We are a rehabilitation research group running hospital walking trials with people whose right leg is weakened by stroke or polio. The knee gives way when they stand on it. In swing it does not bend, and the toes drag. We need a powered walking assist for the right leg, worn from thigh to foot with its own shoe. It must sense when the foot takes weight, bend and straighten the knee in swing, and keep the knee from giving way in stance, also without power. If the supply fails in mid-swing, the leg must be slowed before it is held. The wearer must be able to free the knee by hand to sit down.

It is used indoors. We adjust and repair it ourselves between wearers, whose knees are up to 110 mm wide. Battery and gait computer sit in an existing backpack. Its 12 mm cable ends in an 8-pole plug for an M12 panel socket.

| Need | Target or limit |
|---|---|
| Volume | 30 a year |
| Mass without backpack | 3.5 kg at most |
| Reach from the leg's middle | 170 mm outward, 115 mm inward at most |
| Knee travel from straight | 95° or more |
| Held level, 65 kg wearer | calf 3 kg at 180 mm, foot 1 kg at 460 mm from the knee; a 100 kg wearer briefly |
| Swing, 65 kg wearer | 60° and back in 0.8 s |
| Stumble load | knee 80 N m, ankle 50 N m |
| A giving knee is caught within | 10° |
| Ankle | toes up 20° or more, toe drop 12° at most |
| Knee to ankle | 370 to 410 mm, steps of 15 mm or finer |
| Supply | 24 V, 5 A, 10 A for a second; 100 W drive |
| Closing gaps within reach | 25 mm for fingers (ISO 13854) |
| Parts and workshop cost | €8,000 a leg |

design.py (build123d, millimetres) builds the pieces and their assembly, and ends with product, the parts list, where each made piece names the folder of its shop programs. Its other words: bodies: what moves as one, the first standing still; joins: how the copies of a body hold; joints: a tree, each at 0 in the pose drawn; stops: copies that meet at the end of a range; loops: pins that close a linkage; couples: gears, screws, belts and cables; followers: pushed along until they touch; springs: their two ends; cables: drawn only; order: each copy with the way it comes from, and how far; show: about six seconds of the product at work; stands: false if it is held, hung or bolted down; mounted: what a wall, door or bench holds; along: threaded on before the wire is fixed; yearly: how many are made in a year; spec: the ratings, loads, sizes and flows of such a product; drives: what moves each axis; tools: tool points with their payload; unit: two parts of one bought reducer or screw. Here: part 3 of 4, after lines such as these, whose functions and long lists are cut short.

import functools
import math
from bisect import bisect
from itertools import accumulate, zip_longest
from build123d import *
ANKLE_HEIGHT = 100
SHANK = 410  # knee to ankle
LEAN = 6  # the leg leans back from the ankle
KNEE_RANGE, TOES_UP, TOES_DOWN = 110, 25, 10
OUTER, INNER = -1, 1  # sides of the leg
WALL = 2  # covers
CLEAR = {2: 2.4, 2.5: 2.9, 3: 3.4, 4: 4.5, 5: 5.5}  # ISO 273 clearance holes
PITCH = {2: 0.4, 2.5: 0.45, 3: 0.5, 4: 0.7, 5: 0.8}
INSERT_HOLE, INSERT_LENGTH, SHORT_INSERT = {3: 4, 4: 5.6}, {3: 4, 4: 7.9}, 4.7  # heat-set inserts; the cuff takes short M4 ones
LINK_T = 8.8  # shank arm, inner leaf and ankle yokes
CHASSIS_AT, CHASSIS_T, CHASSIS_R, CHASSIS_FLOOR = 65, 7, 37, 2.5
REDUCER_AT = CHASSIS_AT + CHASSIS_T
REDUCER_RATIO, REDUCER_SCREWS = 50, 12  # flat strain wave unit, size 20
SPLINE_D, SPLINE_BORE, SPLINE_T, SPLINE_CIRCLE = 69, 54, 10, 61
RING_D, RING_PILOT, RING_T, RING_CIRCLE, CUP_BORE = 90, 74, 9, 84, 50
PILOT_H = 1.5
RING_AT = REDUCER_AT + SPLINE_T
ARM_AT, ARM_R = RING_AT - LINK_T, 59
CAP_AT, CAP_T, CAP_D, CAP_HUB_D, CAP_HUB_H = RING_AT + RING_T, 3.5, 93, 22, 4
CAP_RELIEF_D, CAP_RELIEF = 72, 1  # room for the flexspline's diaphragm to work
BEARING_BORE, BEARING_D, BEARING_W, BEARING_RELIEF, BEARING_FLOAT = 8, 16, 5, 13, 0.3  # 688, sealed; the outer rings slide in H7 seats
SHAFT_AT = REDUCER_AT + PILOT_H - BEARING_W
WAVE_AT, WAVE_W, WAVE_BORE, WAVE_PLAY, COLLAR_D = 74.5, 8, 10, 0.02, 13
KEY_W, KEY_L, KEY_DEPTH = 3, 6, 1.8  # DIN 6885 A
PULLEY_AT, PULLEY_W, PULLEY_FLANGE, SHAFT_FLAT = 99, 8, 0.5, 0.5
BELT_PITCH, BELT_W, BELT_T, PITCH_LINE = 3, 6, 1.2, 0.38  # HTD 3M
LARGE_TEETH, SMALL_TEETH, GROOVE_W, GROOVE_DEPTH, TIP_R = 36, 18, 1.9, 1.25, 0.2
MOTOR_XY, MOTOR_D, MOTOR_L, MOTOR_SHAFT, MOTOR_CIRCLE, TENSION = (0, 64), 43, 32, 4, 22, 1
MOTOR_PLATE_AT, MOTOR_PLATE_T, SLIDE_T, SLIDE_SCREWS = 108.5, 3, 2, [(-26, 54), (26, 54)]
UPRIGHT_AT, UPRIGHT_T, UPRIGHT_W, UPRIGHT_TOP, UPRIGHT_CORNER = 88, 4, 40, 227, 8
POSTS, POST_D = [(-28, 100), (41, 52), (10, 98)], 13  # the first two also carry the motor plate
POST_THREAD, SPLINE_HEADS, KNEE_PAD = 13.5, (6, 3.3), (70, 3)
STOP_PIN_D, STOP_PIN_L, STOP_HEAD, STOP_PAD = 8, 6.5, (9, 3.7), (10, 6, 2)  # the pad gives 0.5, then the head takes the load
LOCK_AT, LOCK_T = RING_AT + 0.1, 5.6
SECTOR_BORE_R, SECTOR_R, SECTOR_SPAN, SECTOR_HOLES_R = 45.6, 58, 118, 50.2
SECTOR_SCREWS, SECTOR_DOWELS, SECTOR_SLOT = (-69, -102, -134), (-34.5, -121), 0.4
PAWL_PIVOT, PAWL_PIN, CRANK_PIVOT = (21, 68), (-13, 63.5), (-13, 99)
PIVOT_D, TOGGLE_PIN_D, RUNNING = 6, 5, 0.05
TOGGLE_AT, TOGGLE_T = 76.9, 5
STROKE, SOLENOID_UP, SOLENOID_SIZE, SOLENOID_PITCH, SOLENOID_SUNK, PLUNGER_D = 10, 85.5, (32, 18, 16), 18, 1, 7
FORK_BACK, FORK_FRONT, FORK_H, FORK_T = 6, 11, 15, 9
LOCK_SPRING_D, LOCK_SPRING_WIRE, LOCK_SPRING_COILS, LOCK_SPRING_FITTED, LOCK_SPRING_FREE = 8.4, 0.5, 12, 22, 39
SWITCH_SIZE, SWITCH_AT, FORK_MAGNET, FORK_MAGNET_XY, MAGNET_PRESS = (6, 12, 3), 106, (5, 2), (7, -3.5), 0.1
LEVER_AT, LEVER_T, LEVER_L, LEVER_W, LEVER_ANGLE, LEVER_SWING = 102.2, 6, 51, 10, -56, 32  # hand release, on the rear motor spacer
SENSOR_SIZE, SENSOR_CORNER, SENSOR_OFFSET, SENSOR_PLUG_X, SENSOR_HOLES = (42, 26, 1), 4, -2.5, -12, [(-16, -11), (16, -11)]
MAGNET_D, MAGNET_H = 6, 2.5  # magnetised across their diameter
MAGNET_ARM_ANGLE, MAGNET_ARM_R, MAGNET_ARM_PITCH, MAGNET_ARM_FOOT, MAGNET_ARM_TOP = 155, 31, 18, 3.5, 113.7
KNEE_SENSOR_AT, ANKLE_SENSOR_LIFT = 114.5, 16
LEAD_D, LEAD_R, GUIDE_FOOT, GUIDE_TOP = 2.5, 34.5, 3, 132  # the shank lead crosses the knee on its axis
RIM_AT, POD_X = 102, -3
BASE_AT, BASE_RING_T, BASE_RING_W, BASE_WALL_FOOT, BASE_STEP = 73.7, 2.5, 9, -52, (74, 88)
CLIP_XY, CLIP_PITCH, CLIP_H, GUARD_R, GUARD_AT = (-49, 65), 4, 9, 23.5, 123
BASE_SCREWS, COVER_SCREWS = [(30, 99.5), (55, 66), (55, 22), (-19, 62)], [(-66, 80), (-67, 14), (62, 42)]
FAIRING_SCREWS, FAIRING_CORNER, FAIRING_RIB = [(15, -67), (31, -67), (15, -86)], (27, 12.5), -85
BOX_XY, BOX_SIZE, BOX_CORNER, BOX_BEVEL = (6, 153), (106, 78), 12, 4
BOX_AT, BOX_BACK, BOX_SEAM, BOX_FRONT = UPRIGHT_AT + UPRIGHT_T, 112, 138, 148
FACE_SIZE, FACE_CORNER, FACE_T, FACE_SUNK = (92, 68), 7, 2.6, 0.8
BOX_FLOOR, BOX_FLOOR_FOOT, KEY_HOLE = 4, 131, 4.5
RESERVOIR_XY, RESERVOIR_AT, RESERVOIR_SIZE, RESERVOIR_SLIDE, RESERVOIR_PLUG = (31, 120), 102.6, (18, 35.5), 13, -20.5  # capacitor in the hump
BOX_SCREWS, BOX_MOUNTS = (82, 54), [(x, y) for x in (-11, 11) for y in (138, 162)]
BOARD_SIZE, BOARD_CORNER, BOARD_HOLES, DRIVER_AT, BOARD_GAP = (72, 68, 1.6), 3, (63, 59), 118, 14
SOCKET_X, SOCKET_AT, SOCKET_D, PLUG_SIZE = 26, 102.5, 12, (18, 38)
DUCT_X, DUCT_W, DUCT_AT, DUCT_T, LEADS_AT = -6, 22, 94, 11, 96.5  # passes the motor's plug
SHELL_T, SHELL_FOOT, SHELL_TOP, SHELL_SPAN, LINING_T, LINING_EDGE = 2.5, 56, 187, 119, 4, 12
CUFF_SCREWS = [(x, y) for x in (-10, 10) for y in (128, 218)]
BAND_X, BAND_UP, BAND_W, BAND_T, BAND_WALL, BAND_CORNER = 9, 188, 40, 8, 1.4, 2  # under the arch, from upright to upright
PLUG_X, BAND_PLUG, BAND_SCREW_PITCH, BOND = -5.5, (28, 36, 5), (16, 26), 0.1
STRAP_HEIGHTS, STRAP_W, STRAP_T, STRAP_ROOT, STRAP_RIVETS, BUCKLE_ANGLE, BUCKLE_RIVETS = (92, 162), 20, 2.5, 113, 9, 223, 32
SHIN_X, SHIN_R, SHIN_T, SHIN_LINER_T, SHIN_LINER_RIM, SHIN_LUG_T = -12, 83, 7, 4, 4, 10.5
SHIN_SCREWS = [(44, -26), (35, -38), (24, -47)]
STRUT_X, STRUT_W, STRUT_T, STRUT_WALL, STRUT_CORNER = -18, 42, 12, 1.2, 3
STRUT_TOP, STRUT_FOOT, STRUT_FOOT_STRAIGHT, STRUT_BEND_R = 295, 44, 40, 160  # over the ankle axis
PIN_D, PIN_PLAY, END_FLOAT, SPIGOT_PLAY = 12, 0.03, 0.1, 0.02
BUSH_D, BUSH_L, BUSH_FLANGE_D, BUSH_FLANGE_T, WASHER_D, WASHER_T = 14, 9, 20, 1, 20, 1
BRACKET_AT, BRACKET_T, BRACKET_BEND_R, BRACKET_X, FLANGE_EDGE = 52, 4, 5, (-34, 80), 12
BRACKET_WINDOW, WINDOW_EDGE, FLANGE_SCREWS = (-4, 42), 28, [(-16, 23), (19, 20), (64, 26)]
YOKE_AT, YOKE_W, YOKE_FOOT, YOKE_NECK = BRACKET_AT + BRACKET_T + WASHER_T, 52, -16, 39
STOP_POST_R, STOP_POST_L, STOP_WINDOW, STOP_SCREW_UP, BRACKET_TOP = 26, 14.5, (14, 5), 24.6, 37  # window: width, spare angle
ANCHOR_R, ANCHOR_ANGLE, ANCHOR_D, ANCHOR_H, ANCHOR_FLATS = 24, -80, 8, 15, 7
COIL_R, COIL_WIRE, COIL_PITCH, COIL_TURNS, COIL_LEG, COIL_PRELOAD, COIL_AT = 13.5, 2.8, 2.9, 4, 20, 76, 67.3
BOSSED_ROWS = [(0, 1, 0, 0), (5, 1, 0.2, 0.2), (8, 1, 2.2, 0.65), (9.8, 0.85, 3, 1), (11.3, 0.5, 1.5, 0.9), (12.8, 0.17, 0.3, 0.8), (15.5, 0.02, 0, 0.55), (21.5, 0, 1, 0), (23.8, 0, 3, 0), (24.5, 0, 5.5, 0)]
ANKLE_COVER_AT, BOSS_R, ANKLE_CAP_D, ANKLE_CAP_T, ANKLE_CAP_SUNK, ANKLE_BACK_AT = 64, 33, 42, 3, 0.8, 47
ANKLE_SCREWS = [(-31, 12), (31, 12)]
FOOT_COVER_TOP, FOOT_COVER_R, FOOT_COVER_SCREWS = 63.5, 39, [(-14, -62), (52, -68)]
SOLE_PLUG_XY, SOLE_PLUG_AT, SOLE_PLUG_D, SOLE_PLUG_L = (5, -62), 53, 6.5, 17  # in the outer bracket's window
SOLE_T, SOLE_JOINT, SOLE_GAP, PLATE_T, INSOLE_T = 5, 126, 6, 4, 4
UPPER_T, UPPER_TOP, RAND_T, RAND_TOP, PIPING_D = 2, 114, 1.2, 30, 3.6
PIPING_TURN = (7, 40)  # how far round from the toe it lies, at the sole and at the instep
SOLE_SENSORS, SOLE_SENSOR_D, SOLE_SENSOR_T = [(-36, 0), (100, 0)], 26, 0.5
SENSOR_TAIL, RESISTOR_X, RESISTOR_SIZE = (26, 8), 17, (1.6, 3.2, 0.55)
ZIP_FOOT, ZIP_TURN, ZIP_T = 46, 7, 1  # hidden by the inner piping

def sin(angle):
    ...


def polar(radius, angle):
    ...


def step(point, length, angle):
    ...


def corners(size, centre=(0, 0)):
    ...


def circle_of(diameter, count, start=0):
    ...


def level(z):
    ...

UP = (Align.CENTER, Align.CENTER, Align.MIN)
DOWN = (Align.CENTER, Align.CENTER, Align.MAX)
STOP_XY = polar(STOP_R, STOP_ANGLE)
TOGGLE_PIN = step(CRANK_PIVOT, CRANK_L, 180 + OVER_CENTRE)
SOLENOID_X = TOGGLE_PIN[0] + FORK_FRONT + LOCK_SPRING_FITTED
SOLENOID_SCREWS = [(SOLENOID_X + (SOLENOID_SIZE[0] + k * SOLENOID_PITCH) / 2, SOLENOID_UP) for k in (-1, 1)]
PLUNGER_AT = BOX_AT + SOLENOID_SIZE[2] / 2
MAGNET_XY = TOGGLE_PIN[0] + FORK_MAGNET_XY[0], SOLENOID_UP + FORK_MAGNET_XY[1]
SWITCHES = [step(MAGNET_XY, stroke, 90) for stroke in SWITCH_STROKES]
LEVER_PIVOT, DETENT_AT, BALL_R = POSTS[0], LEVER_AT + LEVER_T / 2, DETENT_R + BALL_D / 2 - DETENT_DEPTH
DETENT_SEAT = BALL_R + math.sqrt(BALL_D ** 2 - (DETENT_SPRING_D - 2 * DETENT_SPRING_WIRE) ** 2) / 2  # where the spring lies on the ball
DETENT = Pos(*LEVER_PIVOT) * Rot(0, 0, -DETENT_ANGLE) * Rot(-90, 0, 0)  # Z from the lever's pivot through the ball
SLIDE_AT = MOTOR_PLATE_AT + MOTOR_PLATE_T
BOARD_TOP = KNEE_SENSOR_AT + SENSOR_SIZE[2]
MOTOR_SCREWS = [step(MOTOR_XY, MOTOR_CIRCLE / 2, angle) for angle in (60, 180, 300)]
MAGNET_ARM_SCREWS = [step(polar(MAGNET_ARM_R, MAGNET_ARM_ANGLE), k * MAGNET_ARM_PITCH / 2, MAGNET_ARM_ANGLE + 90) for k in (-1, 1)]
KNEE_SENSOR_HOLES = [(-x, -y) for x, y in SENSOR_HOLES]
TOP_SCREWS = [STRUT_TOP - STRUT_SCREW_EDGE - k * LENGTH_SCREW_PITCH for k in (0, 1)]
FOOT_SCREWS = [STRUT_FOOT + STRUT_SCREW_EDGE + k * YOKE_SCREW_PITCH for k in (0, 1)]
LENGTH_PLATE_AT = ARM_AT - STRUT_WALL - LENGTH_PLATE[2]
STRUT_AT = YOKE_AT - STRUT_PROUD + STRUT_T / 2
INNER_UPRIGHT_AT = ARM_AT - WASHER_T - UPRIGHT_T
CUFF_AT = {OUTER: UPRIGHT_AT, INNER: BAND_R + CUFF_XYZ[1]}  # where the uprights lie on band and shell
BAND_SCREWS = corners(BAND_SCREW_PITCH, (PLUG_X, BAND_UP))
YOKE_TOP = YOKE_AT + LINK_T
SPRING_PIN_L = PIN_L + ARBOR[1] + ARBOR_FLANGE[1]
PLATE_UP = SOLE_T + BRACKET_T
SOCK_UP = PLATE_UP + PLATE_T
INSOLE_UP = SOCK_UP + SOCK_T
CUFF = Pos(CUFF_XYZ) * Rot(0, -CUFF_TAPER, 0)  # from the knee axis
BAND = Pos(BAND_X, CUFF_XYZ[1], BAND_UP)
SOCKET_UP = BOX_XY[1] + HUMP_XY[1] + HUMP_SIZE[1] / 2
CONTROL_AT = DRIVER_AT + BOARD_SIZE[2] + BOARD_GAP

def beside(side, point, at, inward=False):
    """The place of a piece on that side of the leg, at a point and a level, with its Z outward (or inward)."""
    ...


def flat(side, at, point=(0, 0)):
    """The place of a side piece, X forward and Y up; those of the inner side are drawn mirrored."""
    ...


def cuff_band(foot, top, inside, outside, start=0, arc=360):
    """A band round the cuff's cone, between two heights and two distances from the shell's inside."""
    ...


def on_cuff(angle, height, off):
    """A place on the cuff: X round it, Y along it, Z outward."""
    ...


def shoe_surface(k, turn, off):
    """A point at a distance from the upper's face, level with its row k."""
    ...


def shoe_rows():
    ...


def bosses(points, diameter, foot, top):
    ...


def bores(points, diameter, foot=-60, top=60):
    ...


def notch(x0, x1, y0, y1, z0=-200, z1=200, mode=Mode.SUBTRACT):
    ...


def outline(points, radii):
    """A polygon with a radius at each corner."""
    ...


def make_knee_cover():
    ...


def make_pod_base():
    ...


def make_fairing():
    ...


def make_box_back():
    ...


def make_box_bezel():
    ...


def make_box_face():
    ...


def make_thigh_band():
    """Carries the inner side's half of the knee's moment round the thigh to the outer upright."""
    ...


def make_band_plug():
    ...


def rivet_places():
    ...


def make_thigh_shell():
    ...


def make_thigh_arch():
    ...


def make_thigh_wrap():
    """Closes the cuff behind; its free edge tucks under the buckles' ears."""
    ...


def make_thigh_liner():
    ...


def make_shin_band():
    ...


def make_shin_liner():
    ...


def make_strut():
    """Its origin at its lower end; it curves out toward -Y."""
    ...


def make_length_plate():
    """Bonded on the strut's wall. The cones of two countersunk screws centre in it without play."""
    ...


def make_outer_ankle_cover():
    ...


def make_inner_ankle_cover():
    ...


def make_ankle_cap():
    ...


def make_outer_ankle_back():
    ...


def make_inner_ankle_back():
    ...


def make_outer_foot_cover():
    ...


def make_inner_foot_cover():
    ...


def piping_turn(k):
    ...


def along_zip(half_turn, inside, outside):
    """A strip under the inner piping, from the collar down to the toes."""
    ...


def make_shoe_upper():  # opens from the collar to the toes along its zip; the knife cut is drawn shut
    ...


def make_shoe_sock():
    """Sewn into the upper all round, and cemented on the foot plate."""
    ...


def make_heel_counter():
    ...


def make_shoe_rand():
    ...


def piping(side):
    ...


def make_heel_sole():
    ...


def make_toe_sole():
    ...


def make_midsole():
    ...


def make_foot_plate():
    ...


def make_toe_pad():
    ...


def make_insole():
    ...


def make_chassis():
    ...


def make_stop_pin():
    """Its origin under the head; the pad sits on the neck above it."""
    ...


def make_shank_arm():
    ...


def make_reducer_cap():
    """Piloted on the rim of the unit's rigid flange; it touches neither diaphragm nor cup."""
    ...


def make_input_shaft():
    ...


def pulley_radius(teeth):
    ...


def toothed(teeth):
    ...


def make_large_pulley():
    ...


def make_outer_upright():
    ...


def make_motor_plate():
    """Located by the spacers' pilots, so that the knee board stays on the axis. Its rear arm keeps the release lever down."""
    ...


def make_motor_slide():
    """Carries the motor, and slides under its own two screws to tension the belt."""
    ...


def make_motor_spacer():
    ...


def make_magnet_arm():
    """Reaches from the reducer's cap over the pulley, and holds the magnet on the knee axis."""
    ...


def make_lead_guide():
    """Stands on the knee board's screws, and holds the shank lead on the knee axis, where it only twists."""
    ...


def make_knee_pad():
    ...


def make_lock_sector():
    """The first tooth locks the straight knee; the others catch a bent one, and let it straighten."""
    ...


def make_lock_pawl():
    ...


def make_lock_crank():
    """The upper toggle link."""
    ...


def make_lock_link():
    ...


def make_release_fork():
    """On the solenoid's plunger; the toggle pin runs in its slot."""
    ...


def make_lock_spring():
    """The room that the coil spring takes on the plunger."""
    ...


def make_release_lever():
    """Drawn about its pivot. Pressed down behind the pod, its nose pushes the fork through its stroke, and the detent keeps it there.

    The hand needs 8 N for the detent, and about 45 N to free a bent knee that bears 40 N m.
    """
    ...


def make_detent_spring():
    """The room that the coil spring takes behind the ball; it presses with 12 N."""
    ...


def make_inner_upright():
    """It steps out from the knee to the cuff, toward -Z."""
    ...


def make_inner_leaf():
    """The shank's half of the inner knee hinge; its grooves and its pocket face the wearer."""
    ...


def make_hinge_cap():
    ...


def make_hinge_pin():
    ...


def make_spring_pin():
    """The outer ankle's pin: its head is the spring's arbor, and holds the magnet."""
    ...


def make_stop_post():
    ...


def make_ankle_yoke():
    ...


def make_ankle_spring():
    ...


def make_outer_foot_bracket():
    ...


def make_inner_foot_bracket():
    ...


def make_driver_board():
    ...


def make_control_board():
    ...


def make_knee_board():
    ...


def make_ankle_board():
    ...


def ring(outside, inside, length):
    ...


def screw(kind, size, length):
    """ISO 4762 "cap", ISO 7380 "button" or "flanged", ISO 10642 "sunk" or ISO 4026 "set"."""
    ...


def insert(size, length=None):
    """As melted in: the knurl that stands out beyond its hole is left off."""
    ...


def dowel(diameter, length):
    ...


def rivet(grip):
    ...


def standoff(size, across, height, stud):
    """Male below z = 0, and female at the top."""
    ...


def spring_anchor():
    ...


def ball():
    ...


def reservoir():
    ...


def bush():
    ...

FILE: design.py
def circular_spline():
    """With the inner ring of the unit's crossed-roller bearing."""
    with BuildPart() as part:
        Cylinder(SPLINE_D / 2, SPLINE_T + RING_T - 1.5, align=UP)
        bores([(0, 0)], SPLINE_BORE)
        bores(circle_of(SPLINE_CIRCLE, REDUCER_SCREWS), 3, top=7)
    return part.part

def flexspline():
    """The hat-shaped flexspline on the bearing's outer ring, with the lip seal in its pilot."""
    seal, hat, teeth, wall = SPLINE_D / 2 + 0.1, RING_T - 1, WAVE_AT - RING_AT, CUP_BORE / 2
    with BuildPart() as part:
        with BuildSketch(Plane.XZ):
            Polygon((wall, RING_T), (RING_D / 2 - 0.01, RING_T), (RING_D / 2 - 0.01, 0), (RING_PILOT / 2 - 0.01, 0), (RING_PILOT / 2 - 0.01, -PILOT_H), (seal, -PILOT_H), (seal, hat),
                    (wall + 0.5, hat), (wall + 0.5, -0.5), (SPLINE_BORE / 2 - 0.2, -0.5), (SPLINE_BORE / 2 - 0.2, teeth), (wall, teeth), align=None)
        revolve(axis=Axis.Z)
        bores(circle_of(RING_CIRCLE, REDUCER_SCREWS), CLEAR[3])
    return part.part


def wave_generator():
    with BuildPart() as part:
        Cylinder(9, WAVE_W, align=UP)
        bosses([(0, 0)], CUP_BORE - 0.4, 0.5, WAVE_W - 1.5)
        bores([(0, 0)], WAVE_BORE)
        notch(-KEY_W / 2, KEY_W / 2, 0, WAVE_BORE / 2 + 1.4)
    return part.part


def key():
    with BuildPart() as part:
        with BuildSketch():
            SlotOverall(KEY_L, KEY_W, rotation=90)
        extrude(amount=KEY_W)
    return part.part


def motor_stator():
    """Flange, encoder and winding; the face on z = 0."""
    with BuildPart() as part:
        Cylinder(MOTOR_D / 2, 9, align=UP)
        bosses([(0, 0)], MOTOR_D - 9, 9, MOTOR_L - 3)
        notch(-9, 9, 0, MOTOR_D / 2 + 6, 4, 9, Mode.ADD)  # sockets of phases and encoder
        bores([(0, 0)], MOTOR_SHAFT + 0.04)
        bores([(x - MOTOR_XY[0], y - MOTOR_XY[1]) for x, y in MOTOR_SCREWS], 3, top=4.5)
    return part.part


def motor_rotor():
    with BuildPart() as part:
        bosses([(0, 0)], MOTOR_D, 10, MOTOR_L)
        chamfer(part.edges().sort_by(Axis.Z)[-1], 1.5)
        bores([(0, 0)], MOTOR_D - 8, top=MOTOR_L - 2.5)
        bosses([(0, 0)], MOTOR_SHAFT, -19, MOTOR_L - 1)
        notch(-3, 3, MOTOR_SHAFT / 2 - SHAFT_FLAT, 3, z1=-5)
    return part.part


def small_pulley():
    with BuildPart() as part:
        with BuildSketch(level(PULLEY_FLANGE)):
            add(toothed(SMALL_TEETH))
        extrude(amount=PULLEY_W - 2 * PULLEY_FLANGE)
        for z in (0, PULLEY_W - PULLEY_FLANGE):
            bosses([(0, 0)], 20, z, z + PULLEY_FLANGE)
        bosses([(0, 0)], 12, -5.5, 0)
        bores([(0, 0)], MOTOR_SHAFT)
        with Locations(Pos(0, 0, -2.75) * Rot(-90, 0, 0)):
            bores([(0, 0)], 3, 0, 10)
    return part.part


def belt():  # drawn without its teeth
    def loop(extra):
        large, small = pulley_radius(LARGE_TEETH) + extra, pulley_radius(SMALL_TEETH) + extra
        turn = math.degrees(math.acos((large - small) / MOTOR_XY[1]))
        with BuildSketch() as sketch:
            Circle(large)
            with Locations(MOTOR_XY):
                Circle(small)
            Polygon(polar(large, turn), step(MOTOR_XY, small, turn), step(MOTOR_XY, small, -turn), polar(large, -turn), align=None)
        return sketch.sketch

    with BuildPart() as part:
        extrude(loop(BELT_T), BELT_W)
        extrude(loop(0.02), BELT_W, mode=Mode.SUBTRACT)
    return part.part


def solenoid_frame():
    """Its origin in the middle of the face that the plunger leaves, toward -X."""
    length, height, depth = SOLENOID_SIZE
    with BuildPart() as part:
        Box(length, height, depth, align=(Align.MIN, Align.CENTER, Align.CENTER))
        notch(2, length - 2, -height, height, 3.2 - depth / 2, depth / 2 - 1.5)
        with Locations(Rot(0, 90, 0)):
            bosses([(0, 0)], depth - 2, 1, length - 1)
            bores([(0, 0)], PLUNGER_D + 0.1, top=length - 4)
        bores([(x - SOLENOID_X, 0) for x, _ in SOLENOID_SCREWS], 3, top=3.5 - depth / 2)
    return part.part


def solenoid_plunger():
    with BuildPart() as part, Locations(Rot(0, 90, 0)):
        bosses([(0, 0)], PLUNGER_D, -LOCK_SPRING_FITTED, SOLENOID_SIZE[0] - 4 - STROKE)
        bosses([(0, 0)], 3, -LOCK_SPRING_FITTED - 6, 0)
    return part.part


@functools.cache
def lock_switch():
    with BuildPart() as part:
        Box(*SWITCH_SIZE, align=UP)
    return part.part


@functools.cache
def sole_sensor():
    """Its tail toward +X."""
    with BuildPart() as part:
        Cylinder(SOLE_SENSOR_D / 2, SOLE_SENSOR_T, align=UP)
        Box(*SENSOR_TAIL, SOLE_SENSOR_T, align=(Align.MIN, Align.CENTER, Align.MIN))
    return part.part


@functools.cache
def sole_resistor():
    with BuildPart() as part:
        Box(*RESISTOR_SIZE, align=UP)
    return part.part


def sole_socket():
    """Its mouth on z = 0."""
    with BuildPart() as part:
        Cylinder(SOLE_PLUG_D / 2, SOLE_PLUG_L, align=UP)
        chamfer(part.edges().sort_by(Axis.Z)[-1], 1.5)
        bores([(0, 0)], 4, top=5)
    return part.part


def sole_plug():
    with BuildPart() as part:
        Cylinder(SOLE_PLUG_D / 2, SOLE_PLUG_L, align=DOWN)
        chamfer(part.edges().sort_by(Axis.Z)[0], 1.2)
        bosses([(0, 0)], 4, 0, 4.5)
    return part.part


def shoe_zip():  # its tapes and slider; the coil is left off
    top = len(shoe_rows()) - 2
    with BuildPart() as part:
        add(along_zip(ZIP_TURN, -UPPER_T - ZIP_T, -UPPER_T))
        notch(-100, 220, -80, 80, UPPER_TOP)
        with Locations(Pos(shoe_surface(top, piping_turn(top), -UPPER_T - 2)) * Rot(0, 0, PIPING_TURN[1] + 15)):
            Box(3, 6, 8)
    return part.part


def main_socket():
    """Its flange on z = 0, with its thread below."""
    with BuildPart() as part:
        Cylinder(8, 1.5, align=UP)
        bosses([(0, 0)], SOCKET_D, -14, 0)
        bores([(0, 0)], 9, -8)
    return part.part


def socket_nut():
    with BuildPart() as part:
        with BuildSketch():
            RegularPolygon(7, 6, major_radius=False)
        extrude(amount=-2.5)
        bores([(0, 0)], SOCKET_D)
    return part.part


def main_plug():
    r, length = PLUG_SIZE[0] / 2, PLUG_SIZE[1]
    with BuildPart() as part:
        with BuildSketch(Plane.XZ):
            Polygon((0, -9), (4.5, -9), (4.5, 0), (r, 0), (r, 13), (r - 1.5, 14), (r - 1.5, 17), (r, 18), (r, length - 8), (r - 2, length), (0, length), align=None)
        revolve(axis=Axis.Z)
    return part.part


def ladder_strap(height):
    with BuildPart() as part:
        add(cuff_band(height - STRAP_W / 2, height + STRAP_W / 2, SHELL_T, SHELL_T + STRAP_T, STRAP_ROOT - 6, BUCKLE_ANGLE + 18 - STRAP_ROOT))
        with Locations(*[on_cuff(BUCKLE_ANGLE - 6 - 3 * k, height, SHELL_T + STRAP_T) for k in range(16)]):
            Box(1.8, STRAP_W - 6, 2, mode=Mode.SUBTRACT)
        with Locations(on_cuff(STRAP_ROOT, height, SHELL_T)):
            bores([(0, k * STRAP_RIVETS / 2) for k in (-1, 1)], 3.1, -2, 4)
    return part.part


def buckle():
    """Two feet, a bridge over the strap and the ratchet lever."""
    with BuildPart() as part:
        with BuildSketch():
            RectangleRounded(16, BUCKLE_RIVETS + 9, 4)
        extrude(amount=2)
        with BuildSketch(Plane.XZ):
            add(outline([(-18, 0), (18, 0), (20, 9), (6, 13), (-18, 6)], [1, 1, 3, 12, 2]))
        extrude(amount=STRAP_W / 2 + 2.5, both=True)
        notch(-30, 30, -STRAP_W / 2 - 0.4, STRAP_W / 2 + 0.4, z1=STRAP_T)
        notch(-12, 30, -STRAP_W / 2 + 0.6, STRAP_W / 2 - 0.6, STRAP_T + 2, STRAP_T + 4)
        notch(-9.6, -8.7, -6, 6, 1.4, STRAP_T, Mode.ADD)  # tooth of the pawl
        bores([(0, k * BUCKLE_RIVETS / 2) for k in (-1, 1)], 3.1)
    return part.part


# Frames of the links, and places on them
SIDES = (OUTER, INNER)
FOOT = Pos(0, 0, ANKLE_HEIGHT)
ANKLE = FOOT * Rot(0, -LEAN, 0)
KNEE = ANKLE * Pos(0, 0, SHANK)
THIGH = KNEE * CUFF
AXIS, POST_XY, ANCHOR_XY = (0, 0), (0, STOP_POST_R), polar(ANCHOR_R, ANCHOR_ANGLE)
STOP_SCREW_L = 16
STOP_SCREW_X = [way * (STOP_POST_R * sin(angle) + (PIN_D - PIN_PLAY) / 2 + STOP_SCREW_L) for way, angle in ((1, TOES_DOWN), (-1, TOES_UP))]
MOTOR_AT, SENSOR_AT = SLIDE_AT + SLIDE_T, YOKE_TOP + ANKLE_SENSOR_LIFT
ALONG_X, ALONG_Y = Rot(0, 90, 0), Rot(-90, 0, 0)


def pod(at, point=AXIS, inward=False):
    """A place on the outer side of the knee."""
    return KNEE * beside(OUTER, point, at, inward)


def boss(at, point=AXIS):
    """A place on the outer side of the ankle."""
    return ANKLE * beside(OUTER, point, at)


if __name__ == "__main__":
    strut, yoke, hinge_pin, stop_post, spacer = make_strut(), make_ankle_yoke(), make_hinge_pin(), make_stop_post(), make_motor_spacer()
    socket = pod(SOCKET_AT, (SOCKET_X, SOCKET_UP)) * ALONG_Y
    solenoid = pod(PLUNGER_AT, (SOLENOID_X, SOLENOID_UP))
    length_plate, sensors = make_length_plate(), [Pos(*point, INSOLE_UP) * Rot(0, 0, turn) for point, turn in zip(SOLE_SENSORS, (0, 180))]
    detent, sole_joint, band_plug = pod(DETENT_AT) * DETENT, FOOT * beside(OUTER, SOLE_PLUG_XY, SOLE_PLUG_AT) * ALONG_Y, make_band_plug()
    yokes = [ANKLE * flat(OUTER, YOKE_AT), ANKLE * flat(INNER, YOKE_TOP)]
    assembly = Compound(children=[
        pod(CHASSIS_AT) * make_chassis(),  # Chassis-1
        pod(CHASSIS_AT - KNEE_PAD[1]) * make_knee_pad(),  # Knee pad-1
        *[pod(at) * ring(BEARING_D, 11, BEARING_W) for at in (SHAFT_AT, CAP_AT + CAP_RELIEF)],  # Bearing outer ring
        *[pod(at) * ring(10.6, BEARING_BORE, BEARING_W) for at in (SHAFT_AT, CAP_AT + CAP_RELIEF)],  # Bearing inner ring
        pod(REDUCER_AT) * circular_spline(),  # Circular spline-1
        pod(RING_AT) * flexspline(),  # Flexspline-1
        pod(WAVE_AT) * wave_generator(),  # Wave generator-1
        *[pod(CHASSIS_AT + SPLINE_HEADS[1], point, True) * screw("cap", 3, 8) for point in circle_of(SPLINE_CIRCLE, REDUCER_SCREWS)],  # Spline screw
        pod(ARM_AT) * make_shank_arm(),  # Shank arm-1
        pod(CAP_AT) * make_reducer_cap(),  # Reducer cap-1
        *[pod(CAP_AT + CAP_T, point) * screw("cap", 3, 20) for point in circle_of(RING_CIRCLE, REDUCER_SCREWS)],  # Ring screw
        pod(SHAFT_AT) * make_input_shaft(),  # Input shaft-1
        pod(WAVE_AT + WAVE_W / 2, (0, WAVE_BORE / 2 - KEY_DEPTH)) * ALONG_Y * key(),  # Key-1
        pod(PULLEY_AT + PULLEY_FLANGE) * make_large_pulley(),  # Large pulley-1
        pod(PULLEY_AT + PULLEY_W / 2, (0, BEARING_BORE / 2 - SHAFT_FLAT + 8)) * ALONG_Y * screw("set", 3, 8),  # Large pulley screw-1
        pod(PULLEY_AT, MOTOR_XY) * small_pulley(),  # Small pulley-1
        pod(PULLEY_AT - 2.75, (0, MOTOR_XY[1] + MOTOR_SHAFT / 2 - SHAFT_FLAT + 4)) * ALONG_Y * screw("set", 3, 4),  # Small pulley screw-1
        pod(PULLEY_AT + (PULLEY_W - BELT_W) / 2) * belt(),  # Belt-1
        pod(MOTOR_AT, MOTOR_XY) * motor_stator(),  # Motor stator-1
        pod(MOTOR_AT, MOTOR_XY) * motor_rotor(),  # Motor rotor-1
        *[pod(SLIDE_AT, point, True) * screw("button", 3, 6) for point in MOTOR_SCREWS],  # Motor screw
        pod(SLIDE_AT) * make_motor_slide(),  # Motor slide-1
        *[pod(MOTOR_AT, point) * screw("button", 4, 6) for point in SLIDE_SCREWS],  # Slide screw
        pod(MOTOR_PLATE_AT) * make_motor_plate(),  # Motor plate-1
        *[pod(BOX_AT, point) * spacer for point in POSTS[:2]],  # Motor spacer
        *[pod(SLIDE_AT, point) * ring(10, 5.3, 1) for point in POSTS[:2]],  # Post washer
        *[pod(SLIDE_AT + 1, point) * screw("cap", 5, 35) for point in POSTS[:2]],  # Long post screw
        pod(BOX_AT, POSTS[2]) * screw("button", 5, 16),  # Short post screw-1
        pod(UPRIGHT_AT) * make_outer_upright(),  # Outer upright-1
        pod(ARM_AT, STOP_XY, True) * make_stop_pin(),  # Stop pin-1
        pod(ARM_AT - STOP_HEAD[1], STOP_XY, True) * ring(*STOP_PAD),  # Stop pad-1
        pod(CAP_AT + CAP_T) * make_magnet_arm(),  # Magnet arm-1
        *[pod(CAP_AT + CAP_T + MAGNET_ARM_FOOT, point) * screw("sunk", 3, 6) for point in MAGNET_ARM_SCREWS],  # Magnet arm screw
        *[place * ring(MAGNET_D, 0, MAGNET_H) for place in (pod(MAGNET_ARM_TOP - MAGNET_H), boss(YOKE_AT - WASHER_T + SPRING_PIN_L - MAGNET_H))],  # Magnet
        pod(KNEE_SENSOR_AT) * Rot(0, 0, 180) * make_knee_board(),  # Knee board-1
        *[pod(SLIDE_AT, point) * ring(5, 2.7, KNEE_SENSOR_AT - SLIDE_AT) for point in KNEE_SENSOR_HOLES],  # Sensor spacer
        pod(BOARD_TOP) * make_lead_guide(),  # Lead guide-1
        *[pod(BOARD_TOP + GUIDE_FOOT, point) * screw("cap", 2.5, 10) for point in KNEE_SENSOR_HOLES],  # Knee sensor screw

        pod(RING_AT) * make_lock_sector(),  # Lock sector-1
        *[pod(RING_AT + LOCK_T, polar(SECTOR_HOLES_R, angle)) * screw("sunk", 3, 12) for angle in SECTOR_SCREWS],  # Sector screw
        *[pod(RING_AT + LOCK_T - 12, polar(SECTOR_HOLES_R, angle)) * dowel(4, 12) for angle in SECTOR_DOWELS],  # Sector dowel
        *[pod(BOX_AT - 24, point) * dowel(PIVOT_D, 24) for point in (PAWL_PIVOT, CRANK_PIVOT)],  # Lock pivot
        pod(LOCK_AT) * make_lock_pawl(),  # Lock pawl-1
        pod(LOCK_AT + LOCK_T - 10, PAWL_PIN) * dowel(TOGGLE_PIN_D, 10),  # Pawl pin-1
        pod(LOCK_AT) * make_lock_crank(),  # Lock crank-1
        pod(TOGGLE_AT + 0.3, TOGGLE_PIN) * dowel(TOGGLE_PIN_D, 26),  # Toggle pin-1
        pod(TOGGLE_AT) * make_lock_link(),  # Lock link-1
        pod(PLUNGER_AT - FORK_T / 2, (TOGGLE_PIN[0], SOLENOID_UP)) * make_release_fork(),  # Release fork-1
        solenoid * Pos(-LOCK_SPRING_FITTED, 0) * ALONG_X * make_lock_spring(),  # Lock spring-1
        solenoid * solenoid_frame(),  # Solenoid frame-1
        solenoid * solenoid_plunger(),  # Solenoid plunger-1
        *[pod(UPRIGHT_AT + SOLENOID_SUNK, point, True) * screw("sunk", 3, 6) for point in SOLENOID_SCREWS],  # Solenoid screw
        pod(PLUNGER_AT + FORK_T / 2 - FORK_MAGNET[1], MAGNET_XY) * ring(FORK_MAGNET[0], 0, FORK_MAGNET[1]),  # Fork magnet-1
        *[pod(SWITCH_AT, point) * lock_switch() for point in SWITCHES],  # Lock switch
        pod(LEVER_AT, LEVER_PIVOT) * make_release_lever(),  # Release lever-1
        detent * Pos(0, 0, BALL_R) * ball(),  # Detent ball-1
        detent * Pos(0, 0, DETENT_SEAT) * make_detent_spring(),  # Detent spring-1

        pod(BASE_AT) * make_pod_base(),  # Pod base-1
        *[pod(RIM_AT, point) * screw("button", 3, 14) for point in BASE_SCREWS],  # Base screw
        pod(RIM_AT) * make_knee_cover(),  # Knee cover-1
        *[pod(RIM_AT, point, True) * insert(3) for point in COVER_SCREWS],  # Knee cover insert
        *[pod(RIM_AT - BASE_RING_T, point, True) * screw("sunk", 3, 6) for point in COVER_SCREWS],  # Knee cover screw
        pod(BASE_AT) * make_fairing(),  # Fairing-1
        *[pod(RING_AT, point, True) * insert(3) for point in FAIRING_SCREWS],  # Fairing insert
        *[pod(ARM_AT, point, True) * screw("button", 3, 12) for point in FAIRING_SCREWS],  # Fairing screw

        pod(BOX_AT, BOX_XY) * make_box_back(),  # Box back-1
        *[pod(BOX_AT + BOX_FLOOR, point) * screw("button", 4, 8) for point in BOX_MOUNTS],  # Box mounting screw
        *[pod(at, point) * insert(3) for at, size in ((DRIVER_AT, BOARD_HOLES), (BOX_SEAM + 2, BOX_SCREWS)) for point in corners(size, BOX_XY)],  # Box insert
        pod(DRIVER_AT, BOX_XY) * make_driver_board(),  # Driver board-1
        *[pod(DRIVER_AT + BOARD_SIZE[2], point) * standoff(3, 5, BOARD_GAP, 5) for point in corners(BOARD_HOLES, BOX_XY)],  # Board standoff
        pod(CONTROL_AT, BOX_XY) * make_control_board(),  # Control board-1
        *[pod(CONTROL_AT + BOARD_SIZE[2], point) * screw("button", 3, 6) for point in corners(BOARD_HOLES, BOX_XY)],  # Board screw
        pod(BOX_SEAM, BOX_XY) * make_box_bezel(),  # Box bezel-1
        *[pod(BOX_SEAM + 6, point) * screw("button", 3, 8) for point in corners(BOX_SCREWS, BOX_XY)],  # Box screw
        pod(BOX_FRONT - FACE_SUNK, BOX_XY) * make_box_face(),  # Box face-1
        pod(RESERVOIR_AT, RESERVOIR_XY) * ALONG_Y * reservoir(),  # Hold-up capacitor-1
        socket * main_socket(),  # Main socket-1
        socket * Pos(0, 0, -WALL) * Rot(0, 0, 30) * socket_nut(),  # Socket nut-1
        socket * Pos(0, 0, 1.5) * main_plug(),  # Main plug-1

        THIGH * make_thigh_shell(),  # Thigh shell-1
        THIGH * make_thigh_arch(),  # Thigh arch-1
        KNEE * BAND * make_thigh_band(),  # Thigh band-1
        *[KNEE * beside(side, (PLUG_X, BAND_UP), at - BAND_WALL, True) * band_plug for side, at in CUFF_AT.items()],  # Band plug
        *[pod(BOX_AT, point) * screw("sunk", 4, 10) for point in BAND_SCREWS],  # Outer band screw
        *[KNEE * beside(INNER, point, CUFF_AT[INNER] + UPRIGHT_T) * screw("button", 4, 10) for point in BAND_SCREWS],  # Inner band screw
        THIGH * make_thigh_wrap(),  # Thigh wrap-1
        THIGH * make_thigh_liner(),  # Thigh liner-1
        THIGH * ladder_strap(STRAP_HEIGHTS[0]),  # Lower strap-1
        THIGH * ladder_strap(STRAP_HEIGHTS[1]),  # Upper strap-1
        *[THIGH * on_cuff(BUCKLE_ANGLE, height, SHELL_T) * buckle() for height in STRAP_HEIGHTS],  # Buckle
        *[THIGH * place * Pos(0, 0, 2) * rivet(4) for place in rivet_places()[:4]],  # Buckle rivet
        *[THIGH * place * Pos(0, 0, STRAP_T) * rivet(4.5) for place in rivet_places()[4:]],  # Strap rivet
        *[KNEE * beside(side, point, at) * insert(4, SHORT_INSERT) for side, at in CUFF_AT.items() for point in CUFF_SCREWS],  # Cuff insert
        *[pod(BOX_AT, point) * screw("sunk", 4, 8) for point in CUFF_SCREWS],  # Outer cuff screw
        *[KNEE * beside(INNER, point, CUFF_AT[INNER] + UPRIGHT_T) * screw("button", 4, 8) for point in CUFF_SCREWS],  # Inner cuff screw

        KNEE * flat(INNER, INNER_UPRIGHT_AT + UPRIGHT_T) * make_inner_upright(),  # Inner upright-1
        KNEE * flat(INNER, RING_AT) * make_inner_leaf(),  # Inner leaf-1
        KNEE * beside(INNER, AXIS, RING_AT) * make_hinge_cap(),  # Hinge cap-1
        *[place * bush() for place in (boss(YOKE_TOP), ANKLE * beside(INNER, AXIS, YOKE_TOP), KNEE * beside(INNER, AXIS, RING_AT))],  # Bush
        *[place * ring(WASHER_D, PIN_D + 0.2, WASHER_T) for place in (*(FOOT * beside(side, AXIS, YOKE_AT - WASHER_T) for side in SIDES), KNEE * beside(INNER, AXIS, ARM_AT - WASHER_T))],  # Thrust washer
        *[place * hinge_pin for place in (FOOT * beside(INNER, AXIS, YOKE_AT - WASHER_T), KNEE * beside(INNER, AXIS, ARM_AT - WASHER_T))],  # Hinge pin
        KNEE * beside(INNER, AXIS, INNER_UPRIGHT_AT, True) * screw("flanged", 5, 10),  # Knee pin screw-1

        KNEE * Pos(SHIN_X, 0, 0) * make_shin_band(),  # Shin band-1
        KNEE * Pos(SHIN_X, 0, 0) * make_shin_liner(),  # Shin liner-1
        *[KNEE * beside(side, point, ARM_AT) * insert(4) for side in SIDES for point in SHIN_SCREWS],  # Shin insert
        *[KNEE * beside(side, point, RING_AT) * screw("button", 4, 16) for side in SIDES for point in SHIN_SCREWS],  # Shin screw
        *[ANKLE * Pos(STRUT_X, side * STRUT_AT, STRUT_FOOT) * Rot(0, 0, 90 + 90 * side) * strut for side in SIDES],  # Strut
        *[ANKLE * beside(side, (STRUT_X, sum(TOP_SCREWS) / 2), ARM_AT - STRUT_WALL, True) * length_plate for side in SIDES],  # Length plate
        *[ANKLE * beside(side, (STRUT_X, up), LENGTH_PLATE_AT, True) * screw("sunk", 5, 12) for side in SIDES for up in TOP_SCREWS],  # Length screw
        *[ANKLE * beside(side, (STRUT_X, up), YOKE_TOP + STRUT_WALL) * screw("button", 5, 8) for side in SIDES for up in FOOT_SCREWS],  # Yoke screw

        *[place * yoke for place in yokes],  # Ankle yoke
        *[place * Pos(x, STOP_SCREW_UP, LINK_T / 2) * Rot(0, math.copysign(90, x), 0) * screw("set", 5, STOP_SCREW_L) for place in yokes for x in STOP_SCREW_X],  # Stop screw
        FOOT * beside(OUTER, AXIS, YOKE_AT - WASHER_T) * make_spring_pin(),  # Spring pin-1
        *[FOOT * beside(side, POST_XY, YOKE_AT - WASHER_T) * stop_post for side in SIDES],  # Stop post
        *[FOOT * beside(side, point, BRACKET_AT, True) * screw("flanged", 5, 10) for side in SIDES for point in (AXIS, POST_XY)],  # Ankle pin screw
        boss(COIL_AT) * make_ankle_spring(),  # Ankle spring-1
        boss(YOKE_TOP, ANCHOR_XY) * spring_anchor(),  # Spring anchor-1
        *[boss(YOKE_TOP, point) * standoff(2.5, 4, ANKLE_SENSOR_LIFT, 5) for point in SENSOR_HOLES],  # Sensor standoff
        boss(SENSOR_AT) * make_ankle_board(),  # Ankle board-1
        *[boss(SENSOR_AT + SENSOR_SIZE[2], point) * screw("cap", 2.5, 6) for point in SENSOR_HOLES],  # Ankle sensor screw
        ANKLE * flat(OUTER, ANKLE_COVER_AT) * make_outer_ankle_cover(),  # Outer ankle cover-1
        ANKLE * flat(INNER, ANKLE_COVER_AT) * make_inner_ankle_cover(),  # Inner ankle cover-1
        boss(ANKLE_COVER_AT + BOSSED_ROWS[-1][0] - ANKLE_CAP_SUNK) * make_ankle_cap(),  # Ankle cap-1
        ANKLE * flat(OUTER, ANKLE_BACK_AT) * make_outer_ankle_back(),  # Outer ankle back-1
        ANKLE * flat(INNER, ANKLE_BACK_AT) * make_inner_ankle_back(),  # Inner ankle back-1

        *[ANKLE * beside(side, point, YOKE_TOP, True) * insert(3) for side in SIDES for point in ANKLE_SCREWS],  # Ankle cover insert
        *[ANKLE * beside(side, point, YOKE_AT - 3.4, True) * screw("cap", 3, 16) for side in SIDES for point in ANKLE_SCREWS],  # Ankle cover screw

        FOOT * flat(OUTER, BRACKET_AT) * make_outer_foot_bracket(),  # Outer foot bracket-1
        FOOT * flat(INNER, BRACKET_AT) * make_inner_foot_bracket(),  # Inner foot bracket-1
        FOOT * flat(OUTER, BRACKET_AT) * make_outer_foot_cover(),  # Outer foot cover-1
        FOOT * flat(INNER, BRACKET_AT) * make_inner_foot_cover(),  # Inner foot cover-1
        *[FOOT * beside(side, point, BRACKET_AT + BRACKET_T, True) * insert(3) for side in SIDES for point in FOOT_COVER_SCREWS],  # Foot cover insert
        *[FOOT * beside(side, point, BRACKET_AT, True) * screw("button", 3, 8) for side in SIDES for point in FOOT_COVER_SCREWS],  # Foot cover screw
        Pos(0, 0, PLATE_UP) * make_foot_plate(),  # Foot plate-1
        *[Pos(x, side * y, SOLE_T) * Rot(180, 0, 0) * screw("sunk", 4, 8) for side in SIDES for x, y in FLANGE_SCREWS],  # Flange screw
        Pos(0, 0, SOCK_UP) * make_shoe_sock(),  # Shoe sock-1
        *[place * sole_sensor() for place in sensors],  # Sole sensor
        *[place * Pos(RESISTOR_X, 0, SOLE_SENSOR_T) * sole_resistor() for place in sensors],  # Sole resistor
        sole_joint * sole_socket(),  # Sole socket-1
        sole_joint * sole_plug(),  # Sole plug-1
        make_heel_counter(),  # Heel counter-1
        Pos(0, 0, INSOLE_UP) * make_insole(),  # Insole-1
        Pos(0, 0, PLATE_UP) * make_toe_pad(),  # Toe pad-1
        Pos(0, 0, SOLE_T) * make_midsole(),  # Midsole-1
        make_heel_sole(),  # Heel sole-1
        make_toe_sole(),  # Toe sole-1
        make_shoe_upper(),  # Shoe upper-1
        shoe_zip(),  # Shoe zip-1
        make_shoe_rand(),  # Shoe rand-1
        piping(OUTER),  # Outer piping-1
        piping(INNER),  # Inner piping-1
    ])


def copies(name, count, side=None):
    """The names of a piece's copies, or of the half of them on one side of the leg."""
    names = [f"{name}-{k + 1}" for k in range(count)]
    return {None: names, OUTER: names[:count // 2], INNER: names[count // 2:]}[side]


def one(*names):
    return [f"{name}-1" for name in names]


def spot(place, *point):
    return [round(v, 3) for v in (place * Pos(*point or (0, 0, 0))).position]


def way(place, *direction):
    return [round(v, 5) for v in Plane(place).from_local_coords(Vector(direction)) - place.position]


def put(names, direction=None, travel=30):
    return {"put": [names] if isinstance(names, str) else names, **({"from": direction, "travel": travel} if direction else {})}


def group(name, *steps):
    return {"group": name, "steps": list(steps)}


def hinge(name, on, moves, place, **more):
    return {"name": name, "type": "hinge", "on": on, "moves": moves, "at": spot(place), "axis": [0, 1, 0], **more}


def tapped(size, start, end, male=False, pitch=None):
    return {"male": male, "d": size, "pitch": pitch or PITCH[size], "from": list(start), "to": list(end)}


def spacer_threads(size, height, stud):
    return [tapped(size, (0, 0, 0), (0, 0, -stud), True), tapped(size, (0, 0, height), (0, 0, height - 7))]


def lead(diameter, *runs, finish="black rubber"):
    """A cable through runs of (body, frame, points on the outer side as x, y, level)."""
    return {"d": diameter, "finish": finish, "through": [[body, spot(frame * flat(OUTER, 0), *point)] for body, frame, points in runs for point in points]}


def from_box(up, at, lane, depth=3):
    """The way of a lead from a plug at the boards' rear edge, through the hump and the duct, into the pod."""
    edge, y, x = BOX_XY[0] - BOARD_SIZE[0] / 2, BOX_XY[1] + up, DUCT_X + lane
    return [(edge + depth, y, at), (edge - 1, y, at - 0.3), (edge - 8, y, at - 3.5), (edge - 11, y - 0.5, at - 10.5), (edge - 8, y - 4, 105), (x - 9, 128, 101), (x - 1, 119, LEADS_AT + 0.5), (x, 111, LEADS_AT), (x, 104.5, LEADS_AT + 1.5)]


def from_socket(up, at, lane, depth=3):
    """The way of a lead from the main socket, round the boards' rear edge, to a plug there."""
    edge, y, x = BOX_XY[0] - BOARD_SIZE[0] / 2, BOX_XY[1] + up, SOCKET_X + lane
    return [(x, SOCKET_UP - 14, SOCKET_AT), (x - 4, 157 + lane, SOCKET_AT), (x - 16, 153 + lane, SOCKET_AT), (edge + 2, y - 2, 103), (edge - 10, y, 111), (edge - 8, y, at - 3.5), (edge - 1, y, at - 0.3), (edge + depth, y, at)]


def to_motor(lane, shift=0):
    """The way of a lead from the duct, up the well, to the motor's sockets."""
    x = DUCT_X + lane
    return [(x, 101, 103), (x, 101, 110), (x + shift / 2, 100, 115.5), (x + shift, 96.5, 119.3), (x + shift, MOTOR_TAB, MOTOR_AT + 6.5)]


def in_clip(slot):
    return CLIP_XY[0] + slot * CLIP_PITCH / 2, CLIP_XY[1], RIM_AT + CLIP_H - 2.5


SILVER, DARK, BLACK, GREEN = "#cfc8c2 paint", "#3a3b40 paint", "#1c1c1e paint", "#b4c17e paint"
CLOTH = "#1a1a1c plastic"
AL7075, AL6061, AL5052, ALLOY, STAINLESS = "aluminium 7075-T6", "aluminium 6061-T6", "aluminium 5052-H32", "alloy steel 42CrMo4", "stainless steel 303"
MADE = [
    ("PA12", SILVER, ["Knee cover", "Box face", "Outer ankle cover", "Inner ankle cover", "Ankle cap", "Outer foot cover", "Inner foot cover"]),
    ("PA12", DARK, ["Pod base", "Fairing", "Box back", "Box bezel", "Hinge cap", "Outer ankle back", "Inner ankle back"]),
    ("PA12", GREEN, ["Thigh arch", "Shin band"]),
    ("PA12", BLACK, ["Thigh shell"]),
    ("PA12", "light grey plastic", ["Magnet arm", "Lead guide", "Heel counter"]),
    (AL7075, DARK, ["Chassis", "Shank arm", "Inner leaf", "Ankle yoke"]),
    (AL6061, BLACK, ["Outer upright", "Length plate"]),
    (AL6061, "#1c1c1e aluminium", ["Release lever"]),
    (AL6061, "aluminium", ["Reducer cap", "Large pulley", "Motor plate", "Motor slide", "Motor spacer", "Band plug", "Foot plate"]),
    (AL5052, BLACK, ["Inner upright", "Outer foot bracket", "Inner foot bracket"]),
    ("aluminium 6063-T6", BLACK, ["Strut", "Thigh band"]),
    (ALLOY, "blackened steel", ["Input shaft", "Lock sector", "Lock pawl", "Lock crank", "Lock link", "Stop pin", "Stop post"]),
    (STAINLESS, "stainless steel", ["Hinge pin", "Spring pin"]),
    ("spring steel", "steel", ["Lock spring", "Detent spring", "Ankle spring"]),
    ("acetal (POM)", "white plastic", ["Release fork"]),
    ("foam", CLOTH, ["Knee pad", "Shin liner", "Insole", "Toe pad", "Midsole"]),
    ("fabric", CLOTH, ["Thigh wrap", "Thigh liner", "Shoe upper", "Shoe sock"]),
    ("leather", "#232326 plastic", ["Shoe rand"]),
    ("rubber", "black rubber", ["Heel sole", "Toe sole"]),
    ("FR4", "green plastic", ["Driver board", "Control board", "Knee board", "Ankle board"]),
]
STANDARD = {  # screws in metal go in with medium threadlocker; stop and length screws, which are reset, have a nylon patch
    "BEARING 688": ["Bearing outer ring", "Bearing inner ring"], "MAGNET 6x2.5": ["Magnet"], "MAGNET 5x2": ["Fork magnet"], "RIVET 3x4": ["Buckle rivet"], "RIVET 3x4.5": ["Strap rivet"],
    "ISO4762 M2.5x6": ["Ankle sensor screw"], "ISO4762 M2.5x10": ["Knee sensor screw"], "ISO4762 M3x8": ["Spline screw"], "ISO4762 M3x16": ["Ankle cover screw"],
    "ISO4762 M3x20": ["Ring screw"], "ISO4762 M5x35": ["Long post screw"], "ISO7089 M5": ["Post washer"], "BALL 4": ["Detent ball"],
    "ISO7380 M3x6": ["Motor screw", "Board screw"], "ISO7380 M3x8": ["Box screw", "Foot cover screw"], "ISO7380 M3x12": ["Fairing screw"], "ISO7380 M3x14": ["Base screw"],
    "ISO7380 M4x6": ["Slide screw"], "ISO7380 M4x8": ["Box mounting screw", "Inner cuff screw"], "ISO7380 M4x10": ["Inner band screw"], "ISO7380 M4x16": ["Shin screw"],
    "ISO10642 M5x12": ["Length screw"], "ISO7380 M5x8": ["Yoke screw"], "ISO7380 M5x16": ["Short post screw"],
    "ISO10642 M3x6": ["Knee cover screw", "Solenoid screw", "Magnet arm screw"], "ISO10642 M3x12": ["Sector screw"], "ISO10642 M4x8": ["Flange screw", "Outer cuff screw"], "ISO10642 M4x10": ["Outer band screw"],
    "ISO4026 M3x4": ["Small pulley screw"], "ISO4026 M3x8": ["Large pulley screw"], "ISO4026 M5x16": ["Stop screw"],
    "ISO2338 4x12": ["Sector dowel"], "ISO2338 5x10": ["Pawl pin"], "ISO2338 5x26": ["Toggle pin"], "ISO2338 6x24": ["Lock pivot"],
    "INSERT M3x4": ["Knee cover insert", "Fairing insert", "Box insert", "Ankle cover insert", "Foot cover insert"],
}
REDUCER = "strain wave reducer, flat, size 20, 50:1, with crossed-roller bearing and lip seal"
MOTOR = "flat brushless motor 45 mm, 24 V 100 W, 0.2 N m, 5800 rpm idle, with Hall sensors and 4096-count encoder"
SOLENOID = "open-frame pull solenoid 12 V 12 W, 10 mm stroke, at 1 A 3 N pulling in, 10 N seated"
SOCKET = "push-pull panel socket M12, 8 poles, 10 A over two pairs"
FLANGED = ("flanged button screw ISO 7380-2 M5x10", "steel", "blackened steel", 2.8, [tapped(5, (0, 0, 0), (0, 0, -10), True)])
UNITS = {  # name: as sold, material, finish, grams, threads
    "Circular spline": (REDUCER, "steel", "steel", 230, [tapped(3, (*point, 0), (*point, 7)) for point in circle_of(SPLINE_CIRCLE, REDUCER_SCREWS)]),
    "Flexspline": (REDUCER, "steel", "steel", 200, []),
    "Wave generator": (REDUCER, "steel", "steel", 60, []),
    "Key": ("parallel key DIN 6885 A 3x3x6", "steel", "steel", 0.4, []),
    "Motor stator": (MOTOR, "steel", "aluminium", 112, [tapped(3, (x - MOTOR_XY[0], y - MOTOR_XY[1], 0), (x - MOTOR_XY[0], y - MOTOR_XY[1], 4.5)) for x, y in MOTOR_SCREWS]),
    "Motor rotor": (MOTOR, "steel", "steel", 66, []),
    "Small pulley": ("timing pulley HTD 3M, 18 teeth, flanged, bore 4", "aluminium", "aluminium", 6, [tapped(3, (0, 6, -2.75), (0, 2, -2.75))]),
    "Belt": ("timing belt HTD 210-3M-6", "rubber", "black rubber", 3, []),
    "Stop pad": ("urethane sleeve 6x10x2, 90 Shore A", "TPU", "#c8a040 plastic", 0.2, []),
    "Solenoid frame": (SOLENOID, "steel", "zinc steel", 42, [tapped(3, (x - SOLENOID_X, 0, -8), (x - SOLENOID_X, 0, -4.5)) for x, _ in SOLENOID_SCREWS]),
    "Solenoid plunger": (SOLENOID, "steel", "steel", 12, [tapped(3, (-LOCK_SPRING_FITTED, 0, 0), (-LOCK_SPRING_FITTED - 6, 0, 0), True)]),
    "Lock switch": ("unipolar Hall switch 3.3 V, on at 17 mT, off at 12, open drain, potted 12x6x3, with lead", "PA6", "black plastic", 0.6, []),
    "Hold-up capacitor": ("electrolytic capacitor 6800 uF -0/+30%, 35 V, 18x35.5, with leads and plug", "aluminium", "black plastic", 14, []),
    "Sensor spacer": ("nylon spacer 2.7x5x3", "PA6", "white plastic", 0.1, []),
    "Sensor standoff": ("hexagon standoff M2.5x16, male and female", "brass", "brass", 1.6, spacer_threads(2.5, ANKLE_SENSOR_LIFT, 5)),
    "Board standoff": ("hexagon standoff M3x14, male and female", "brass", "brass", 2.2, spacer_threads(3, BOARD_GAP, 5)),
    "Spring anchor": ("threaded locating pin 8x15, M5, with spanner flats", STAINLESS, "stainless steel", 6.8, [tapped(5, (0, 0, 0), (0, 0, -7), True)]),
    "Knee pin screw": FLANGED,
    "Ankle pin screw": FLANGED,
    "Cuff insert": ("knurled heat-set insert M4x4.7, 6.3 outside, for a 5.6 hole", "brass", "brass", 0.6, [tapped(4, (0, 0, 0), (0, 0, -SHORT_INSERT))]),
    "Shin insert": ("knurled heat-set insert M4x7.9, 6.3 outside, for a 5.6 hole", "brass", "brass", 1, [tapped(4, (0, 0, 0), (0, 0, -INSERT_LENGTH[4]))]),
    "Bush": ("flanged plain bush 12x14x9, PTFE-lined", "bronze", "bronze", 4.2, []),
    "Thrust washer": ("thrust washer 12x20x1, bearing polymer", "acetal (POM)", "dark grey plastic", 0.3, []),
    "Main socket": (SOCKET, "brass", "chrome", 9, [tapped(SOCKET_D, (0, 0, 0), (0, 0, -14), True, 1)]),
    "Socket nut": ("panel nut M12x1", "brass", "chrome", 1.2, [tapped(SOCKET_D, (0, 0, 0), (0, 0, -2.5), pitch=1)]),
    "Main plug": ("push-pull plug, 8 poles, 10 A over two pairs, with cable collet and boot", "PA6", "black plastic", 16, []),
    "Lower strap": ("ladder strap 20x185", "TPU", "black plastic", 9, []),
    "Upper strap": ("ladder strap 20x200", "TPU", "black plastic", 10, []),
    "Buckle": ("ratchet buckle for 20 mm ladder straps", "PA6", "black plastic", 9, []),
    "Sole sensor": ("force-sensing resistor 26 mm, 1000 N, self-adhesive", "PET", "#c8b070 plastic", 0.5, []),
    "Sole resistor": ("chip resistor 1206, 33 kilohms", "ceramic", "black plastic", 0.01, []),
    "Sole socket": ("sealed in-line socket, snap-in, 4 poles", "PA6", "black plastic", 1.5, []),
    "Sole plug": ("sealed in-line plug, snap-in, 4 poles", "PA6", "black plastic", 1.5, []),
    "Shoe zip": ("concealed zip no. 3, 140 mm, closed end, self-locking slider", "fabric", CLOTH, 3, []),
    "Outer piping": ("piping cord 3.6 mm", "fabric", GREEN, 1.5, []),
    "Inner piping": ("piping cord 3.6 mm", "fabric", GREEN, 1.5, []),
}
PIECES = {name: {"folder": name.lower().replace(" ", "_"), "material": material, "finish": finish} for material, finish, names in MADE for name in names}
PIECES |= {name: {"bought": sold} for sold, names in STANDARD.items() for name in names}
PIECES |= {name: {"bought": sold, "material": material, "finish": finish, "grams": grams, **({"threads": threads} if threads else {})} for name, (sold, material, finish, grams, threads) in UNITS.items()}

OUT, IN, ABOVE, BELOW = [0, -1, 0], [0, 1, 0], [0, 0, 1], [0, 0, -1]
HIPWARD, FOOTWARD, FORWARD, BACKWARD = (way(KNEE, *direction) for direction in ((0, 0, 1), (0, 0, -1), (1, 0, 0), (-1, 0, 0)))


def ankle_steps(side, name, pinning, *fittings):
    """One ankle with its strut and covers, built on the bench."""
    k, out, back = (1, OUT, IN) if side == OUTER else (2, IN, OUT)
    front_stop, rear_stop = copies("Stop screw", 4, side)
    return [
        group(f"{name} strut", put(f"Strut-{k}"), put(f"Length plate-{k}", back)),
        group(f"{name} yoke", put(f"Ankle yoke-{k}"), put(f"Bush-{k}", out), put(front_stop, FORWARD), put(rear_stop, BACKWARD)),
        group(f"{name} foot cover", put(f"{name} foot cover-1"), put(copies("Foot cover insert", 4, side), back), *[put("Sole socket-1", back)] * (side == OUTER)),
        group(f"{name} ankle cover", put(f"{name} ankle cover-1"), put(copies("Ankle cover insert", 4, side), back)),
        group(f"{name} ankle", put(f"{name} foot bracket-1"), put([f"Stop post-{k}", f"Thrust washer-{k}"], out), put(f"@{name} yoke", out), *pinning,
              put(copies("Ankle pin screw", 4, side), back), *fittings, put(f"@{name} strut", HIPWARD, 50), put(copies("Yoke screw", 4, side), out),
              put(f"@{name} foot cover", out, 40), put(copies("Foot cover screw", 4, side), back), put(f"{name} ankle back-1", back, 60), put(f"@{name} ankle cover", out, 40),
              put(copies("Ankle cover screw", 4, side), back)),
    ]


def radial(angle):
    return way(THIGH * on_cuff(angle, 0, 0), 0, 0, 1)


ORDER = [
    group("input", put("Input shaft-1"), put("Key-1", HIPWARD), put(["Bearing outer ring-2", "Bearing inner ring-2"], OUT)),
    group("output", put("Shank arm-1"), put("Stop pin-1", IN), put("Stop pad-1", IN), put(copies("Sector dowel", 2), OUT), put("Lock sector-1", OUT), put(copies("Sector screw", 3), OUT),
          put(one("Circular spline", "Flexspline", "Wave generator"), OUT), put("@input", OUT), put(one("Bearing outer ring", "Bearing inner ring"), IN),
          put("Reducer cap-1", OUT), put(copies("Ring screw", REDUCER_SCREWS), OUT)),
    group("pawl", put("Lock pawl-1"), put("Pawl pin-1", IN)),
    group("crank", put("Lock crank-1"), put("Toggle pin-1", OUT)),
    group("upright", put("Outer upright-1"), put(one("Solenoid frame", "Solenoid plunger"), OUT), put(copies("Solenoid screw", 2), IN), put("Lock spring-1", BACKWARD, 40), put("Release fork-1", BACKWARD),
          put("Fork magnet-1", OUT)),
    group("base", put("Pod base-1"), put(copies("Lock switch", 2), OUT), *({"put": [name], "path": [way(pod(DETENT_AT) * DETENT, 0, 0, -16), [0, -30, 0]]} for name in one("Detent spring", "Detent ball"))),
    group("motor", put("Motor slide-1"), put(one("Motor stator", "Motor rotor"), OUT), put(copies("Motor screw", 3), IN), put("Motor plate-1", IN), put(copies("Slide screw", 2), OUT),
          put("Small pulley-1", IN), put("Small pulley screw-1", HIPWARD), {"put": ["Belt-1"], "path": [[MOTOR_XY[1] * v for v in HIPWARD], [0, 30, 0]]}),
    group("magnet", put("Magnet arm-1"), put("Magnet-1", OUT)),
    # The ankle spring goes on slack; a hook winds its upper leg while the anchor is screwed in behind it
    *ankle_steps(OUTER, "Outer", [put("Ankle spring-1", OUT), put("Spring pin-1", OUT)], put("Spring anchor-1", OUT), put("Magnet-2", OUT), put(copies("Sensor standoff", 2), OUT),
                 put("Ankle board-1", OUT), put(copies("Ankle sensor screw", 2), OUT)),
    *ankle_steps(INNER, "Inner", [put("Hinge pin-1", IN)]),
    group("leaf", put("Inner leaf-1"), put("Bush-3", IN)),
    group("inner side", put("Inner upright-1"), put("Thrust washer-3", IN), put("@leaf", IN), put("Hinge pin-2", IN), put("Knee pin screw-1", OUT), put("Hinge cap-1", IN),
          put("@Inner ankle", FOOTWARD, 70), put(copies("Length screw", 4, INNER), OUT)),
    group("shin", put("Shin band-1"), put(copies("Shin insert", 6, OUTER), OUT), put(copies("Shin insert", 6, INNER), IN), put("Shin liner-1", BACKWARD, 60)),
    group("cover", put("Knee cover-1"), put(copies("Knee cover insert", 3), IN)),
    group("fairing", put("Fairing-1"), put(copies("Fairing insert", 3), IN)),
    group("band", put("Thigh band-1"), put(copies("Band plug", 2), BACKWARD, 35)),
    group("cuff", put("Thigh shell-1"), put(copies("Cuff insert", 8, OUTER), OUT), put(copies("Cuff insert", 8, INNER), IN), put("@band", FORWARD, 130), put("Thigh arch-1", FORWARD, 100),
          put(one("Lower strap", "Upper strap"), radial(170), 80), put(copies("Buckle", 2), radial(BUCKLE_ANGLE)), put(copies("Strap rivet", 4), radial(STRAP_ROOT)),
          put(copies("Buckle rivet", 4), radial(BUCKLE_ANGLE)), put(one("Thigh liner", "Thigh wrap"), way(THIGH, 0, 0, 1), 140)),
    group("upper", put("Shoe upper-1"), put("Shoe zip-1", BELOW, 120), put("Shoe rand-1", ABOVE, 120), put(one("Outer piping", "Inner piping"), [0.7, 0, 0.7])),
